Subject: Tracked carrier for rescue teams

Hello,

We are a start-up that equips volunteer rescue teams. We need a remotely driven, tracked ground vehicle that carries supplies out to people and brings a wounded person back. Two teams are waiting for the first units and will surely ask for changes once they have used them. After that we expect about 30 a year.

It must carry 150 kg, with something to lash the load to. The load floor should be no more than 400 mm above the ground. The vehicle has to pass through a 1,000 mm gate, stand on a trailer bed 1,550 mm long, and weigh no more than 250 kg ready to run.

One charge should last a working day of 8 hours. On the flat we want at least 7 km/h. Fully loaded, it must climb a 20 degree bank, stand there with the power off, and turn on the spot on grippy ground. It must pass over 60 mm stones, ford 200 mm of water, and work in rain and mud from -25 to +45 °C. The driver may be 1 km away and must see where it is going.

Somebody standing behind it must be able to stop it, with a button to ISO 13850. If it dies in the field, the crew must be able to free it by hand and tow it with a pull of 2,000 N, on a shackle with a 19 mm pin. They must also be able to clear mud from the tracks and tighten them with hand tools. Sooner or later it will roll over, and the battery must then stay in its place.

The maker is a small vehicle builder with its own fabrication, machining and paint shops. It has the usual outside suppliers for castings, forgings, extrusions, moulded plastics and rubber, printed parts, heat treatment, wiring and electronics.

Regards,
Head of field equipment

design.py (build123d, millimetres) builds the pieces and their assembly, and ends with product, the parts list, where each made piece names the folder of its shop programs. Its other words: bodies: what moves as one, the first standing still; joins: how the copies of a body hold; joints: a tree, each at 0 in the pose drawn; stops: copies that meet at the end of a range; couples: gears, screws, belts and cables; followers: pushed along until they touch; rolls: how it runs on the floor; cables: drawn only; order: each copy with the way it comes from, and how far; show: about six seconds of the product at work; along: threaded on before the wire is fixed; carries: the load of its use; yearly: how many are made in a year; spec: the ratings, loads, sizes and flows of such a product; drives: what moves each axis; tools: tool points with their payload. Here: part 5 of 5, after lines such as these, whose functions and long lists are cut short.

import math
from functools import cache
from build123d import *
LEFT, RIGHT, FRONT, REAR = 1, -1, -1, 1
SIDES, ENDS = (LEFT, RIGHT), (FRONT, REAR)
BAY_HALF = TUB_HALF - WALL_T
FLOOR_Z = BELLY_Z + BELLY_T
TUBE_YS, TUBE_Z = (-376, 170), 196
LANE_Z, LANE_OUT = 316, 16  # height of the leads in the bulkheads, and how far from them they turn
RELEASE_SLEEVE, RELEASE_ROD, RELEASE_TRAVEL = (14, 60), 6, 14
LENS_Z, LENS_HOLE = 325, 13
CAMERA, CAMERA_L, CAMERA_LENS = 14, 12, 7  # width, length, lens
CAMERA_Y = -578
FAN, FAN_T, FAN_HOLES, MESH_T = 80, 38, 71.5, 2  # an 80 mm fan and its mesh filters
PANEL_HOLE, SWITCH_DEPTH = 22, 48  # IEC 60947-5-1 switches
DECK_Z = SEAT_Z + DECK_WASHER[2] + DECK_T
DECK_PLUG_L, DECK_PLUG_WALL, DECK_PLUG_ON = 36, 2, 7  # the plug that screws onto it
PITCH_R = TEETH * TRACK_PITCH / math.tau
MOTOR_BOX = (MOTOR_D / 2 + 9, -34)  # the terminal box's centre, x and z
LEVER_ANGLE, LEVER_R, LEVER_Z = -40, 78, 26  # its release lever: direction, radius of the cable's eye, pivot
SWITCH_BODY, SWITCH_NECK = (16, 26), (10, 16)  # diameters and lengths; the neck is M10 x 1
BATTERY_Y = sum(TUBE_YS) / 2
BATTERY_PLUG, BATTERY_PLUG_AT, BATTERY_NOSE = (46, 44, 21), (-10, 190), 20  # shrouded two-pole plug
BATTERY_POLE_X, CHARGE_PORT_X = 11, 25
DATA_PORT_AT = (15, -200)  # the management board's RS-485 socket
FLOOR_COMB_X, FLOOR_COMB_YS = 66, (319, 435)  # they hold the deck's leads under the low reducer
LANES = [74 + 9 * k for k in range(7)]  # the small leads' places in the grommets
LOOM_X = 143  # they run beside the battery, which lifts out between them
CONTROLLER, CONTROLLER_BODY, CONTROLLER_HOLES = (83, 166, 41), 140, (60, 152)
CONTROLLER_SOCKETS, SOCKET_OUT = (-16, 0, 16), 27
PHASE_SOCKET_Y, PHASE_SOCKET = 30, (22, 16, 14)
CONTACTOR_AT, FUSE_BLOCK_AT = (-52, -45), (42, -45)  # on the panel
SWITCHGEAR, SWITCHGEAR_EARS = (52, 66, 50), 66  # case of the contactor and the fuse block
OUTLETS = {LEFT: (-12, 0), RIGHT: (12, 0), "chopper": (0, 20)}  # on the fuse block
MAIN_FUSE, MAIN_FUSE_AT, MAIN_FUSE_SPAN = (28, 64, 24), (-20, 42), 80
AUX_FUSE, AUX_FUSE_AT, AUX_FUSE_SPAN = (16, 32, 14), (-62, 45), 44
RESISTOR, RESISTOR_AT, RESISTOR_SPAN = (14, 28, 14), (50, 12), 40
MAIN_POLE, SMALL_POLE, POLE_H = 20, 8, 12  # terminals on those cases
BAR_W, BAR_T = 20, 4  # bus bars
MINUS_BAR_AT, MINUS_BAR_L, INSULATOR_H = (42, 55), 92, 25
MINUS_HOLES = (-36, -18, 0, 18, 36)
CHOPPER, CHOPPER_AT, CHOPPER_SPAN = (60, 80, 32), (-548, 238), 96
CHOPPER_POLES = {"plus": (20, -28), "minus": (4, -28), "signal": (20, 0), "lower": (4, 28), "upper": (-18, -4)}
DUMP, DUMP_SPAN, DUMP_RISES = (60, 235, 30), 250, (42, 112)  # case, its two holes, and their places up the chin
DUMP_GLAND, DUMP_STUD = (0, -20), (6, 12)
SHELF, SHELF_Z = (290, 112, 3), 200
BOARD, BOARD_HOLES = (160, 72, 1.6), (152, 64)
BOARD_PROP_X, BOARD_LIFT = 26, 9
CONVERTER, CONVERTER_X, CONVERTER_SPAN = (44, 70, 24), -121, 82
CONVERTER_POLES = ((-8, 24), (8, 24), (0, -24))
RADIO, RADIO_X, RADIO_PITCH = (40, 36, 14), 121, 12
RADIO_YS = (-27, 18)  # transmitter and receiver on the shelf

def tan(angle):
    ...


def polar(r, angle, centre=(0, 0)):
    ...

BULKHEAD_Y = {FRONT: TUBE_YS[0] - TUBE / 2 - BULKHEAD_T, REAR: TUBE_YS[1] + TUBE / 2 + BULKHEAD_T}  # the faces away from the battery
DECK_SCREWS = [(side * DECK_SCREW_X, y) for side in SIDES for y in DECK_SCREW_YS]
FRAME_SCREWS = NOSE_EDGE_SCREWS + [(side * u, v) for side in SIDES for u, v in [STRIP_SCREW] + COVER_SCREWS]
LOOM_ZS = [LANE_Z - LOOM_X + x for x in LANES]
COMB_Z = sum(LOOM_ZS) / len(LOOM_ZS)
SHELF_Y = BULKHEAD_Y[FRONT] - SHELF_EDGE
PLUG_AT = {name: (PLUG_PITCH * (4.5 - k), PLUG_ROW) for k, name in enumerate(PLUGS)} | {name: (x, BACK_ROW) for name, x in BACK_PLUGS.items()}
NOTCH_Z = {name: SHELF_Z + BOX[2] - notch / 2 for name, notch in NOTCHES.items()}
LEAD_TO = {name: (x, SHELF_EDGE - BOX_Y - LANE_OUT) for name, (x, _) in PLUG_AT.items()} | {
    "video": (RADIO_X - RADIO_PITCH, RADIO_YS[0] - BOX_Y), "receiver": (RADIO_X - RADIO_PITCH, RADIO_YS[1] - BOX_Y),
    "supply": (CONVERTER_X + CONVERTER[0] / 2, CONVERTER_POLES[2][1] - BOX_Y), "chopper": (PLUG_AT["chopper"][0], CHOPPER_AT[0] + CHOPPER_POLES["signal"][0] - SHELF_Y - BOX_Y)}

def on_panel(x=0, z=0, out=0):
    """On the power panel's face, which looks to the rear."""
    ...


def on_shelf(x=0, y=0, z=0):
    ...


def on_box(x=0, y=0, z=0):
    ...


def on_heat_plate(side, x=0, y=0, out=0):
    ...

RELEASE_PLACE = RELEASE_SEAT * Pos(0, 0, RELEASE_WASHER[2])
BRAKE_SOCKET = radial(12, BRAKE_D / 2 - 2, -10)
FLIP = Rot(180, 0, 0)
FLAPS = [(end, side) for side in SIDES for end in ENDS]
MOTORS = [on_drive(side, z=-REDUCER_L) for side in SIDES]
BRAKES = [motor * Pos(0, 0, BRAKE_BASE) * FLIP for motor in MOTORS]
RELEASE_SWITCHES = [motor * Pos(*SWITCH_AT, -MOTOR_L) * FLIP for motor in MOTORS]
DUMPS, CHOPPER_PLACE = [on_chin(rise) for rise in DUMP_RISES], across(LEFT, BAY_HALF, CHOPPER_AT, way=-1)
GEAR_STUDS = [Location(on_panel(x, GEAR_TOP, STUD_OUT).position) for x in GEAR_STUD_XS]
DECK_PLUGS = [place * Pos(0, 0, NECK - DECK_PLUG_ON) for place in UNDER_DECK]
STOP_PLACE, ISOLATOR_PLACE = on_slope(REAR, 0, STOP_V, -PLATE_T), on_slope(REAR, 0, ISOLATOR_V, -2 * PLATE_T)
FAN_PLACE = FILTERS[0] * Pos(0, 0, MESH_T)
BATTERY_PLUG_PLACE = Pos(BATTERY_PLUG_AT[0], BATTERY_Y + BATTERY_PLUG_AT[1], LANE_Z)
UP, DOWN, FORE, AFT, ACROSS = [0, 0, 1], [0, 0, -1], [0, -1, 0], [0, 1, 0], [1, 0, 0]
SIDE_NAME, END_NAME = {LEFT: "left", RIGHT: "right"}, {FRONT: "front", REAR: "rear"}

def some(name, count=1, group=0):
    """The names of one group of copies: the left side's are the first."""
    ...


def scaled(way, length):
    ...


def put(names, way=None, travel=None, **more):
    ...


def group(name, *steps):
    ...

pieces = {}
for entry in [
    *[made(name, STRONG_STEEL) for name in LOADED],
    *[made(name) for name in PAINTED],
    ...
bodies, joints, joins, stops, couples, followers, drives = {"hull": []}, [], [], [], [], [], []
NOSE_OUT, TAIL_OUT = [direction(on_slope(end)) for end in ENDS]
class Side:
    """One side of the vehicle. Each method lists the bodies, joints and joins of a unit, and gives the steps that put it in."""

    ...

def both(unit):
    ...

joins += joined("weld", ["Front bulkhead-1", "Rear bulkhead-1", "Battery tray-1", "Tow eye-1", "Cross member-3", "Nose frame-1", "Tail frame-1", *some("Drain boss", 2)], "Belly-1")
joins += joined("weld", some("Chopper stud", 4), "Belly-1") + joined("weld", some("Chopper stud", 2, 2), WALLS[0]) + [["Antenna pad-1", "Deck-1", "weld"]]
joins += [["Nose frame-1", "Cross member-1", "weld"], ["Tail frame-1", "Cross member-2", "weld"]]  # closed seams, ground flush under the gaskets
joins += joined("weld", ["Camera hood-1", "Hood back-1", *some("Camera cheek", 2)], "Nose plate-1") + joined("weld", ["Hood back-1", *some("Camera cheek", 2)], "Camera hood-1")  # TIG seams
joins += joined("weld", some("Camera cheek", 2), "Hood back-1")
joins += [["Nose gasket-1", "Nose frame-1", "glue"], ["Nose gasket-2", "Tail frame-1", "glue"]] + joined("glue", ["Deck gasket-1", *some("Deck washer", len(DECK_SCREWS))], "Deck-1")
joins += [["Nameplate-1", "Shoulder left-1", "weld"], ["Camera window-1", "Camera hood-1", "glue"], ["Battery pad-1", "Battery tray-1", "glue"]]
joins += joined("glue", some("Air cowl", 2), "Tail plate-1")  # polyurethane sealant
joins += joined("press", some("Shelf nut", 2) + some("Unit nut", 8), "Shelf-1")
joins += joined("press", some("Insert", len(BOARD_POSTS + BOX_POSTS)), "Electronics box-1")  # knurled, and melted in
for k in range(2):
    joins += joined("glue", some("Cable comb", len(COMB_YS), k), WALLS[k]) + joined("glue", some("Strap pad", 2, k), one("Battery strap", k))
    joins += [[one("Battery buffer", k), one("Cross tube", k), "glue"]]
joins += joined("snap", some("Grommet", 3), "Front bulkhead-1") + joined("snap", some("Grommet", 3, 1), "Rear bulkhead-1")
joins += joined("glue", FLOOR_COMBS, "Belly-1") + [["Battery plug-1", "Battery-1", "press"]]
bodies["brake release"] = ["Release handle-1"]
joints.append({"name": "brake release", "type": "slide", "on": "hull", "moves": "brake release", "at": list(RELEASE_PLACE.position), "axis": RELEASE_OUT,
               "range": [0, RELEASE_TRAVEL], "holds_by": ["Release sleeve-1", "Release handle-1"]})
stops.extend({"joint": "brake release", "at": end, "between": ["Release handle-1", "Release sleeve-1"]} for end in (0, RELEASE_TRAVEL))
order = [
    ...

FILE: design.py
    group("nose", put("Nose plate-1"), put("Hood back-1", UP, 30), put("Camera hood-1", NOSE_OUT, 40), *[put(cheek, [side, 0, 0], 150) for cheek, side in zip(some("Camera cheek", 2), SIDES)],
          put("Camera window-1", path=[[0, 8, 0], scaled(NOSE_OUT, -60)]),
          group("camera", put("Camera holder-1"), put("Camera-1", NOSE_OUT, 30), *[put(screw, [side, 0, 0], 60) for screw, side in zip(some("Camera screw", 2), SIDES)]),
          put("@camera", scaled(NOSE_OUT, -1), 60), put(some("Camera holder screw", 2), scaled(NOSE_OUT, -1), 40)),
    put("Nose gasket-1", NOSE_OUT, 150), put(some("Nose washer", len(FRAME_SCREWS)), NOSE_OUT, 150),
    put("@nose", NOSE_OUT, 150), put(["Nose strip left-1", "Nose strip right-1", *some("Plate screw", 3)], NOSE_OUT, 150),
    put(["Nose cover left-1", "Nose cover right-1", *some("Nose strip screw", 2)], NOSE_OUT, 150), put(some("Cover screw", 6), NOSE_OUT, 150),
    group("tail", put("Tail plate-1"), put("Stop button-1", TAIL_OUT, 70), put("Switch nut-1", scaled(TAIL_OUT, -1), 60), put("Isolator-1", scaled(TAIL_OUT, -1), 60), put("Switch nut-2", TAIL_OUT, 50),
          put(some("Air cowl", 2), TAIL_OUT, 20), put(some("Fan filter", 2), scaled(TAIL_OUT, -1), 20), put("Fan-1", scaled(TAIL_OUT, -1), 20),
          put(some("Fan screw", 4) + some("Cowl screw", 4), TAIL_OUT, 100), put(some("Cowl nut", 8), scaled(TAIL_OUT, -1), 60)),
    put("Nose gasket-2", TAIL_OUT, 150), put(some("Nose washer", len(FRAME_SCREWS), 1), TAIL_OUT, 150),
    put("@tail", TAIL_OUT, 200), put(some("Plate screw", 3 + len(FRAME_SCREWS))[3:], TAIL_OUT, 150),
    *both(Side.running_gear), *both(Side.wing),
    group("deck", put("Deck-1"), put("Antenna pad-1", UP, 20), put(["Video antenna-1", "Control antenna-1", "Charging socket-1", "Enable switch-1"], UP, 40),
          put([*some("Bulkhead nut", 3), "Toggle nut-1", "Deck gasket-1", *some("Deck washer", len(DECK_SCREWS))], DOWN, 30),
          put([*some("Antenna plug", 2), "Charging plug-1", "Switch plug-1"], DOWN, 30)),
    put("@deck", UP, 150), put(some("Deck screw", len(DECK_SCREWS)), UP, 40), *both(Side.rail),
]

# The wiring
# Supply rails
#   51.2 V, 100 A   battery > main fuse 125 A > isolator > contactor, with its precharge resistor > plus bar > 50 A fuse for each controller and for the chopper; back by the minus bar
#   51.2 V, 3 A     isolator side of the contactor > fuse 5 A > converter; back by the minus bar
#   12 V, 6 A       converter > control board, fuse 7.5 A > brakes 2 x 1.7 A, contactor coil 0.7 A, fan 0.7 A, video transmitter 0.4 A > camera 0.1 A
#   5 V, 0.2 A      the control board's regulator > processor, watchdog, RS-485 driver and receiver
# Drivers and inputs
#   each motor                its controller, by three 6 mm2 phases in a sleeve: 41 A rated, 95 A for seconds, 45 A at most from the supply
#   Halls and thermistor      a six-core lead to the same controller, which lowers the current as the winding nears 130 C
#   each controller           throttle, direction, brake demand and speed pulses by a six-core lead from its plug on the control board
#   service brake             the controllers regenerate, to slow down, downhill and for the inner track of a turn; charging ends at 3.4 V a cell to leave room for it
#   chopper                   on the controllers' side of the contactor: when a full or frozen pack refuses charge it holds the bus at 56 V, with 37 A or 2.1 kW into its two resistors
#                             (a 20 degree bank at full speed and load returns 1.7 kW); each has a four-core lead, for its winding and its thermal switch
#                             a three-core lead gives the control board the bus voltage and those switches; if one opens, the board slows to a stop on the spring brakes
# battery gauge             the pack's RS-485 lead gives the board charge, volts, amps and temperature;
#                             it warns at 30% and 15%, and ends driving at 3%, while radio and video still run
#   spring brakes             close at a standstill, or when the stop circuit opens; the handle beside the tow eye lifts both for towing
#   release switches          one at each brake's lever, in series with the stop button by two-core leads: while a brake is lifted by hand the contactor can't close, and the handset says why
#   each brake, the contactor a MOSFET and a flyback diode on the control board, by a two-core lead; the fan hangs on the contactor's coil and runs with it
#   stop button               in series with the watchdog relay in the 12 V of both brakes and the contactor: it closes the brakes and opens the contactor, whose resistor passes 0.5 A at most
#   stop circuit's leads      two thin-wall cores of 1.25 mm2 in a sleeve, to the stop button and the release switches, which carry all coils and the fan; each coil's own lead is a twisted pair of 0.35 mm2
#   enable switch, receiver   inputs of the control board; each antenna has its coaxial lead, and the charging socket a lead to the battery's fused port
# No two of the board's plugs are alike. Each of the deck's leads has a plug and a service loop: the deck lifts 150 mm before they are unscrewed. Lugs, the other plugs and the ties that bundle the leads are left out
BATTERY_LEAD, DUMP_LEAD, MOTOR_LEAD, CONTROL_LEAD, SMALL_LEAD, CAMERA_LEAD, LEAD_BEND = 10, 8, 6, 4, 3, 2, 3.3  # diameters; bend radius in diameters
STOP_LEAD, STOP_OUT, STOP_DROP_Z = 5, (24, 9), 280  # the stop circuit's leads: diameter; how far from the front bulkhead they turn aside and into the box, and where down
SHEATH, WIRE, SHEATH_BEND = 5, 1.5, 40  # the release cables
RED, BLACK, ORANGE, GREY = "#b3241c rubber", "black rubber", "#e0701c rubber", "#77797c rubber"
LANE_ENDS, DROP_Z, OVER_REDUCER_Z, JUMPER_Z, CROSSING_Z = (BULKHEAD_Y[REAR] + 12, BULKHEAD_Y[FRONT] - LANE_OUT), 285, 327, 258, 305


def lead(d, finish, *corners, bend=0):
    """Straight runs between the corners, with an arc round each."""
    points = [Vector(corner) for corner in corners]
    ways = [(b - a).normalized() for a, b in zip(points, points[1:])]
    through = [(points[0], ways[0])]
    for corner, before, after in zip(points[1:], ways, ways[1:]):
        back = (bend or LEAD_BEND * d) * tan(before.get_angle(after) / 2)
        through += [(corner - before * back, before), (corner + after * back, after)] if back > 0.05 else []
    return {"d": d, "finish": finish, "through": [["hull", scaled(at, 1), scaled(way, 1)] for at, way in through + [(points[-1], ways[-1])]]}


def off(place, length, x=0, y=0, z=0):
    """A terminal, and the first corner straight out of it."""
    return [(place * Pos(x, y, z)).position, (place * Pos(x, y, z + length)).position]


def into(*terminal, **at):
    return off(*terminal, **at)[::-1]


def lane(side, k):
    """Forward through the rear grommet, down to the combs on the wall beside the battery, and up through the front grommet."""
    (rear, front), grommet, wall = LANE_ENDS, (side * LANES[k], LANE_Z), (side * LOOM_X, LOOM_ZS[k])
    return [(x, y, z) for (x, z), y in ((grommet, rear), (grommet, TUBE_YS[1]), (wall, TUBE_YS[1]), (wall, TUBE_YS[0]), (grommet, TUBE_YS[0]), (grommet, front))]


def plug(name):
    """Through its notch in the box's rim, and down into its plug on the board."""
    height = NOTCH_Z[name] - SHELF_Z
    return [on_box(*LEAD_TO[name], height).position, *into(on_box(*PLUG_AT[name], BOARD_LIFT + BOARD[2]), height - BOARD_LIFT - BOARD[2])]


def to_board(side, k, name):
    """Along a lane, and down between the front bulkhead and the box."""
    drop = LANE_Z - 18 - 3 * k
    return [*lane(side, k), (side * LANES[k], LANE_ENDS[1], drop), (PLUG_AT[name][0], LANE_ENDS[1], NOTCH_Z[name] + 27 - 0.6 * k), *plug(name)]


def stop_to_board(k, name):
    """Along a lane on the right, and down ahead of the thin leads, in wider bends."""
    x, (ahead, behind) = PLUG_AT[name][0], [BULKHEAD_Y[FRONT] - out for out in STOP_OUT]
    return [*lane(RIGHT, k)[:-1], (-LANES[k], ahead, LANE_Z), (x, ahead, STOP_DROP_Z), (x, behind, NOTCH_Z[name]), *plug(name)[1:]]


def to_chopper(k, pole):
    """Along a lane on the left, past the box, and down onto the chopper's terminal."""
    end, x = (CHOPPER_PLACE * Pos(*CHOPPER_POLES[pole], CHOPPER[2] + POLE_H / 2)).position, LANES[k] + 22
    return [*lane(LEFT, k), (x, SHELF_Y, LANE_Z), (x, end.Y, LANE_Z), end + (0, 0, 5)]


def controller_socket(side, k, z=CROSSING_Z):
    """From the front: control, minus, plus."""
    at = on_heat_plate(side, -side * CONTROLLER_SOCKETS[k], CONTROLLER_BODY / 2 + 8, SOCKET_OUT).position
    return [(at.X, at.Y, z), at]


def motor_leads(side):
    phase, hall = [on_heat_plate(side, -side * PHASE_SOCKET[0] / 2, y, CONTROLLER[2] + PHASE_SOCKET[2] / 2).position for y in (PHASE_SOCKET_Y, 0)]
    motor = MOTORS[SIDES.index(side)]
    phase_end, hall_end = into(motor, 44, MOTOR_BOX[0] + 1, 7, MOTOR_BOX[1] + 18), into(motor, 24, MOTOR_BOX[0] + 1, -8, MOTOR_BOX[1] + 18)
    return [lead(BATTERY_LEAD, ORANGE, phase, phase + (0, 52, 0), *phase_end), lead(CONTROL_LEAD, GREY, hall, hall + (0, 16, 0), *hall_end)]


def deck_lead(d, finish, start, k, *rest):
    """From a plug under the deck round its service loop, forward in the floor's combs, and up ahead of the drives."""
    x, z, loop_x = FLOOR_COMB_X + LOOM_ZS[k] - COMB_Z, FLOOR_Z + BAY_HALF - LOOM_X, start.X - 14
    loop = [(start.X, start.Y, 205), (start.X - 5, 545, 205), (start.X - 9, 545, 262), (loop_x, 506, 262), (loop_x, 506, z + 30), (x, 470, z)]
    return lead(d, finish, start, *loop, (x, FLOOR_COMB_YS[0] - 18, z), (x, FLOOR_COMB_YS[0] - 18, OVER_REDUCER_Z), *rest)


def release_cable(side):
    """Through the gap between the two drives, and round to the arm of the steady plate; its wire goes on to the lever."""
    eye, start = BRAKES[SIDES.index(side)] * Pos(polar(LEVER_R, -LEVER_ANGLE)), RELEASE_PLACE * Pos(0, 0, -RELEASE_SLEEVE[1])
    gap = [(60, 480, 196), (60, 396, 213)] if side == LEFT else [(-60, 490, 190), (-60, 394, 218)]
    way = [*off(start, -40), *gap, (side * 60, eye.position.Y, eye.position.Z)]
    wire = lead(WIRE, "steel", (start * Pos(0, 0, 8)).position, *way[1:], (eye * Pos(0, 0, LEVER_Z)).position, bend=SHEATH_BEND)
    wire["through"][0][0], wire["through"][-1][0] = "brake release", f"{SIDE_NAME[side]} brake lever"
    return [lead(SHEATH, BLACK, *way, eye.position, bend=SHEATH_BEND), wire]


def panel_pole(case, at, x=0, z=0):
    return on_panel(at[0] + x, at[1] + z, case[2] + POLE_H / 2).position


def radio_socket(k, x, z=JUMPER_Z):
    return into(on_shelf(RADIO_X + x, RADIO_YS[k], RADIO[2] + 6), z - SHELF_Z - RADIO[2] - 6)


def converter_pole(k, z):
    x, y = CONVERTER_POLES[k]
    return into(on_shelf(CONVERTER_X + x, y, CONVERTER[2] + POLE_H), z - SHELF_Z - CONVERTER[2] - POLE_H)


PLUS_POLE, MINUS_POLE = [(BATTERY_PLUG_PLACE * Pos(side * BATTERY_POLE_X, BATTERY_PLUG[1], 0)).position for side in (RIGHT, LEFT)]
CHARGE_POLE = Vector(CHARGE_PORT_X, BATTERY_Y + BATTERY_PLUG_AT[1], LANE_Z)
FUSE_IN, FUSE_OUT = [panel_pole(MAIN_FUSE, MAIN_FUSE_AT, z=k * MAIN_POLE) for k in (1, -1)]
AUX_IN, AUX_OUT = [panel_pole(AUX_FUSE, AUX_FUSE_AT, z=k * SMALL_POLE) for k in (-1, 1)]
RESISTOR_IN, RESISTOR_OUT = [panel_pole(RESISTOR, RESISTOR_AT, x=k * SMALL_POLE) for k in (1, -1)]
LIVE_STUD, _, BUS_STUD = [stud.position + Vector(0, 0, 13) for stud in GEAR_STUDS]
MINUS = [on_panel(MINUS_BAR_AT[0] + x, MINUS_BAR_AT[1], INSULATOR_H + BAR_T + 5).position for x in MINUS_HOLES]
ISOLATOR_OUT, ISOLATOR_IN = [(ISOLATOR_PLACE * Pos(x, 5, -48)).position for x in (13, -13)]
OUTLET = {name: on_panel(*FUSE_BLOCK_AT, SWITCHGEAR[2] + 6) * Pos(at) for name, at in OUTLETS.items()}
SWITCH_ENDS = [switch * Pos(0, 0, -SWITCH_BODY[1]) * FLIP for switch in RELEASE_SWITCHES]
CHOPPER_POLE = {name: CHOPPER_PLACE * Pos(*at, CHOPPER[2] + POLE_H) for name, at in CHOPPER_POLES.items()}
COIL, BRAKE_SOCKETS = on_panel(*CONTACTOR_AT, SWITCHGEAR[2] + 6), [brake * BRAKE_SOCKET * Pos(0, 0, 12) for brake in BRAKES]
MAST_FOOT, WHIP_FOOT, CHARGE_FOOT, TOGGLE_FOOT = [(place * Pos(0, 0, DECK_PLUG_L)).position for place in DECK_PLUGS]
cables = [
    lead(BATTERY_LEAD, RED, PLUS_POLE, (FUSE_IN.X, FUSE_IN.Y, LANE_Z), FUSE_IN + (0, 0, 5)),
    lead(BATTERY_LEAD, RED, FUSE_OUT + (0, POLE_H / 2, 0), FUSE_OUT + (0, 45, 0), (-50, 320, OVER_REDUCER_Z), (-50, 465, OVER_REDUCER_Z), (-50, 520, 180), (ISOLATOR_IN.X, 560, 190), ISOLATOR_IN),
    lead(BATTERY_LEAD, RED, ISOLATOR_OUT, (ISOLATOR_OUT.X, 572, 212), (-66, 510, 215), (-66, 465, OVER_REDUCER_Z), (-66, 320, OVER_REDUCER_Z), LIVE_STUD + (0, 44, 0), LIVE_STUD + (0, 4, 0)),
    lead(BATTERY_LEAD, BLACK, MINUS_POLE, MINUS_POLE + (0, 22, 0), (MINUS[0].X, BULKHEAD_Y[REAR] - 6, LANE_Z), (MINUS[0].X, MINUS[0].Y + 1, LANE_Z), MINUS[0] + (0, 1, 5)),
    lead(MOTOR_LEAD, RED, *off(OUTLET[LEFT], 28), (82, 281, CROSSING_Z), *controller_socket(LEFT, 2)),
    lead(MOTOR_LEAD, RED, *off(OUTLET[RIGHT], 28), (-78, 284, 180), (-86, 300, 250), (-84, 284, CROSSING_Z), *controller_socket(RIGHT, 2)),
    lead(MOTOR_LEAD, BLACK, MINUS[2] + (0, 0, 5), (MINUS[2].X, MINUS[2].Y, CROSSING_Z), *controller_socket(LEFT, 1)),
    lead(MOTOR_LEAD, BLACK, MINUS[1] + (0, 1, 0), MINUS[1] + (0, 22, 0), (MINUS[1].X, MINUS[1].Y + 22, CROSSING_Z), *controller_socket(RIGHT, 1)),
    *motor_leads(LEFT), *motor_leads(RIGHT),
    *[deck_lead(CONTROL_LEAD, colour, CHARGE_FOOT + (x, 0, 0), k, (CHARGE_PORT_X + x, 240, OVER_REDUCER_Z), (CHARGE_PORT_X + x, 210, LANE_Z), CHARGE_POLE + (x, 0, 0)) for colour, x, k in ((RED, -3, 3), (BLACK, 3, 4))],
    *release_cable(LEFT), *release_cable(RIGHT),
    lead(SMALL_LEAD, RED, LIVE_STUD + (0, 0, 2), LIVE_STUD + (0, 0, 14), AUX_IN + (0, 0, -5)),
    lead(SMALL_LEAD, RED, AUX_OUT + (0, 0, 5), (AUX_OUT.X, AUX_OUT.Y, 294), (-105, 210, 294), (-LANES[6], 210, LANE_Z), *lane(RIGHT, 6), *converter_pole(0, JUMPER_Z)),
    lead(SMALL_LEAD, BLACK, MINUS[3] + (0, 0, 5), (MINUS[3].X, MINUS[3].Y, 296), (LANES[0], 212, LANE_Z), *lane(LEFT, 0), (40, LANE_ENDS[1], OVER_REDUCER_Z), (-100, LANE_ENDS[1], OVER_REDUCER_Z), *converter_pole(1, CROSSING_Z)),
    lead(MOTOR_LEAD, BLACK, MINUS[4] + (0, 0, 5), (LANES[1], MINUS[4].Y, LANE_Z), *to_chopper(1, "minus")),
    lead(MOTOR_LEAD, RED, *off(OUTLET["chopper"], 23), (LANES[2], 270, 270), (LANES[2], 270, LANE_Z), *to_chopper(2, "plus")),
    *[lead(DUMP_LEAD, GREY, *off(dump, 45, *DUMP_GLAND, DUMP[2] + POLE_H), *into(CHOPPER_POLE[pole], 50)) for dump, pole in zip(DUMPS, ("lower", "upper"))],
    lead(SMALL_LEAD, GREY, CHOPPER_POLE["signal"].position, *plug("chopper")),
    lead(SMALL_LEAD, GREY, (DATA_PORT_AT[0], BATTERY_Y + DATA_PORT_AT[1], LANE_Z), (DATA_PORT_AT[0], LANE_ENDS[1], LANE_Z), *plug("battery")),
    lead(SMALL_LEAD, RED, LIVE_STUD + (4, 0, 0), LIVE_STUD + (14, 12, 0), (RESISTOR_IN.X, LIVE_STUD.Y + 12, RESISTOR_IN.Z), RESISTOR_IN + (0, POLE_H / 2, 0)),
    lead(SMALL_LEAD, RED, RESISTOR_OUT + (0, 2, -4), BUS_STUD + (4, 0, 0)),
    lead(CONTROL_LEAD, RED, on_shelf(CONVERTER_X + 5, CONVERTER_POLES[2][1], CONVERTER[2] + POLE_H - 2).position, *plug("supply")),
    *[lead(CONTROL_LEAD, GREY, *controller_socket(side, 0, LANE_Z)[::-1], *to_board(side, k, f"{SIDE_NAME[side]} controller")) for side, k in ((LEFT, 4), (RIGHT, 5))],
    lead(SMALL_LEAD, BLACK, *off(BRAKE_SOCKETS[0], 14), (-110, 296, 148), (-96, 292, 155), (-96, 292, LANE_Z), (-LANES[4], 260, LANE_Z), *to_board(RIGHT, 4, "left brake")),
    lead(SMALL_LEAD, BLACK, *off(BRAKE_SOCKETS[1], 14), (122, 330, 330), (LANES[3], 280, LANE_Z), *to_board(LEFT, 3, "right brake")),
    lead(SMALL_LEAD, BLACK, *off(COIL, 14), (-LANES[0] - 3, 260, 185), (-LANES[0], 252, LANE_Z), *to_board(RIGHT, 0, "contactor")),
    lead(SMALL_LEAD, BLACK, *off(COIL, 20, 3), (-80, 290, OVER_REDUCER_Z), (-80, 480, OVER_REDUCER_Z), *into(FAN_PLACE, 16, 0, -FAN / 2 + 2, FAN_T)),
    deck_lead(SMALL_LEAD, GREY, TOGGLE_FOOT, 2, (-30, 305, 326), (-LANES[2], 240, 326), *to_board(RIGHT, 2, "enable")),
    lead(STOP_LEAD, RED, *off(STOP_PLACE, -28, z=-SWITCH_DEPTH), (-86, 510, 262), (-86, 470, OVER_REDUCER_Z), (-86, 290, OVER_REDUCER_Z), *stop_to_board(3, "stop")),
    lead(STOP_LEAD, RED, *off(SWITCH_ENDS[0], 36, y=4), (-74, 294, 215), (-LANES[1], 246, LANE_Z), *stop_to_board(1, "release")),
    lead(STOP_LEAD, RED, *off(SWITCH_ENDS[0], 50, y=-4), (0, 345, 240), *into(SWITCH_ENDS[1], 50)),
    deck_lead(SMALL_LEAD, BLACK, MAST_FOOT, 1, (LANES[6], 230, OVER_REDUCER_Z), *lane(LEFT, 6), *radio_socket(0, RADIO_PITCH, DROP_Z)),
    deck_lead(SMALL_LEAD, BLACK, WHIP_FOOT, 0, (LANES[5], 225, OVER_REDUCER_Z), *lane(LEFT, 5), *radio_socket(1, RADIO_PITCH, JUMPER_Z)),
    lead(SMALL_LEAD, GREY, radio_socket(1, -RADIO_PITCH)[1], *plug("receiver")),
    lead(SMALL_LEAD, RED, radio_socket(0, -RADIO_PITCH)[1], *plug("video")),
    lead(CAMERA_LEAD, GREY, (0, CAMERA_Y + CAMERA_L - 1, LENS_Z - CAMERA / 2), (0, CAMERA_Y + CAMERA_L - 1, DROP_Z), (100, -514, DROP_Z), *radio_socket(0, 0, DROP_Z)),
]


def driven(travel, pivot=0):
    return {"roll": travel, **{f"{SIDE_NAME[side]} sprocket": round(math.degrees((travel + side * pivot) / PITCH_R)) for side in SIDES}}


def flaps(angle):
    return {f"{END_NAME[end]} {SIDE_NAME[side]} flap": angle for end, side in FLAPS}


PAYLOAD = 150
product = {
    "name": "Tracked supply and casualty carrier",
    "yearly": 30,
    "pieces": pieces,
    "bodies": bodies,
    "joins": joins,
    "joints": joints,
    "stops": stops,
    "couples": couples,
    "followers": followers,
    "drives": drives,
    "tools": [{"on": "Deck-1", "at": [0, 0, DECK_Z], "payload_kg": PAYLOAD}],
    "rolls": {"along": FORE, "wheels": []},  # it runs on its tracks, and no wheel touches the floor
    "cables": cables,
    "order": order,
    "carries": [{"on": ["Deck-1"], "newtons": 10 * PAYLOAD}],
    "show": [
        {"move": flaps(110), "seconds": 0.8},  # the flaps are lifted by hand to clear the tracks of mud
        {"move": driven(0, 200), "seconds": 1},
        {"move": flaps(0), "seconds": 0.7},
        {"move": driven(900, 200), "seconds": 2},
        {"move": driven(0, 200), "seconds": 2},
        {"move": {"brake release": RELEASE_TRAVEL}, "seconds": 0.5},  # the brakes are lifted by hand for towing, and their switches cut the drives
    ],
    "spec": {"size": [1380, 900, None], "grams": 215000, "volts": 51.2, "watts": 3600, "run_hours": 8,
             "loads": [*[{"joint": drive["joint"], "newton_metres": drive["peak"]} for drive in drives], {"on": "Tow eye-1", "newtons": 2000, "way": AFT}]},
}
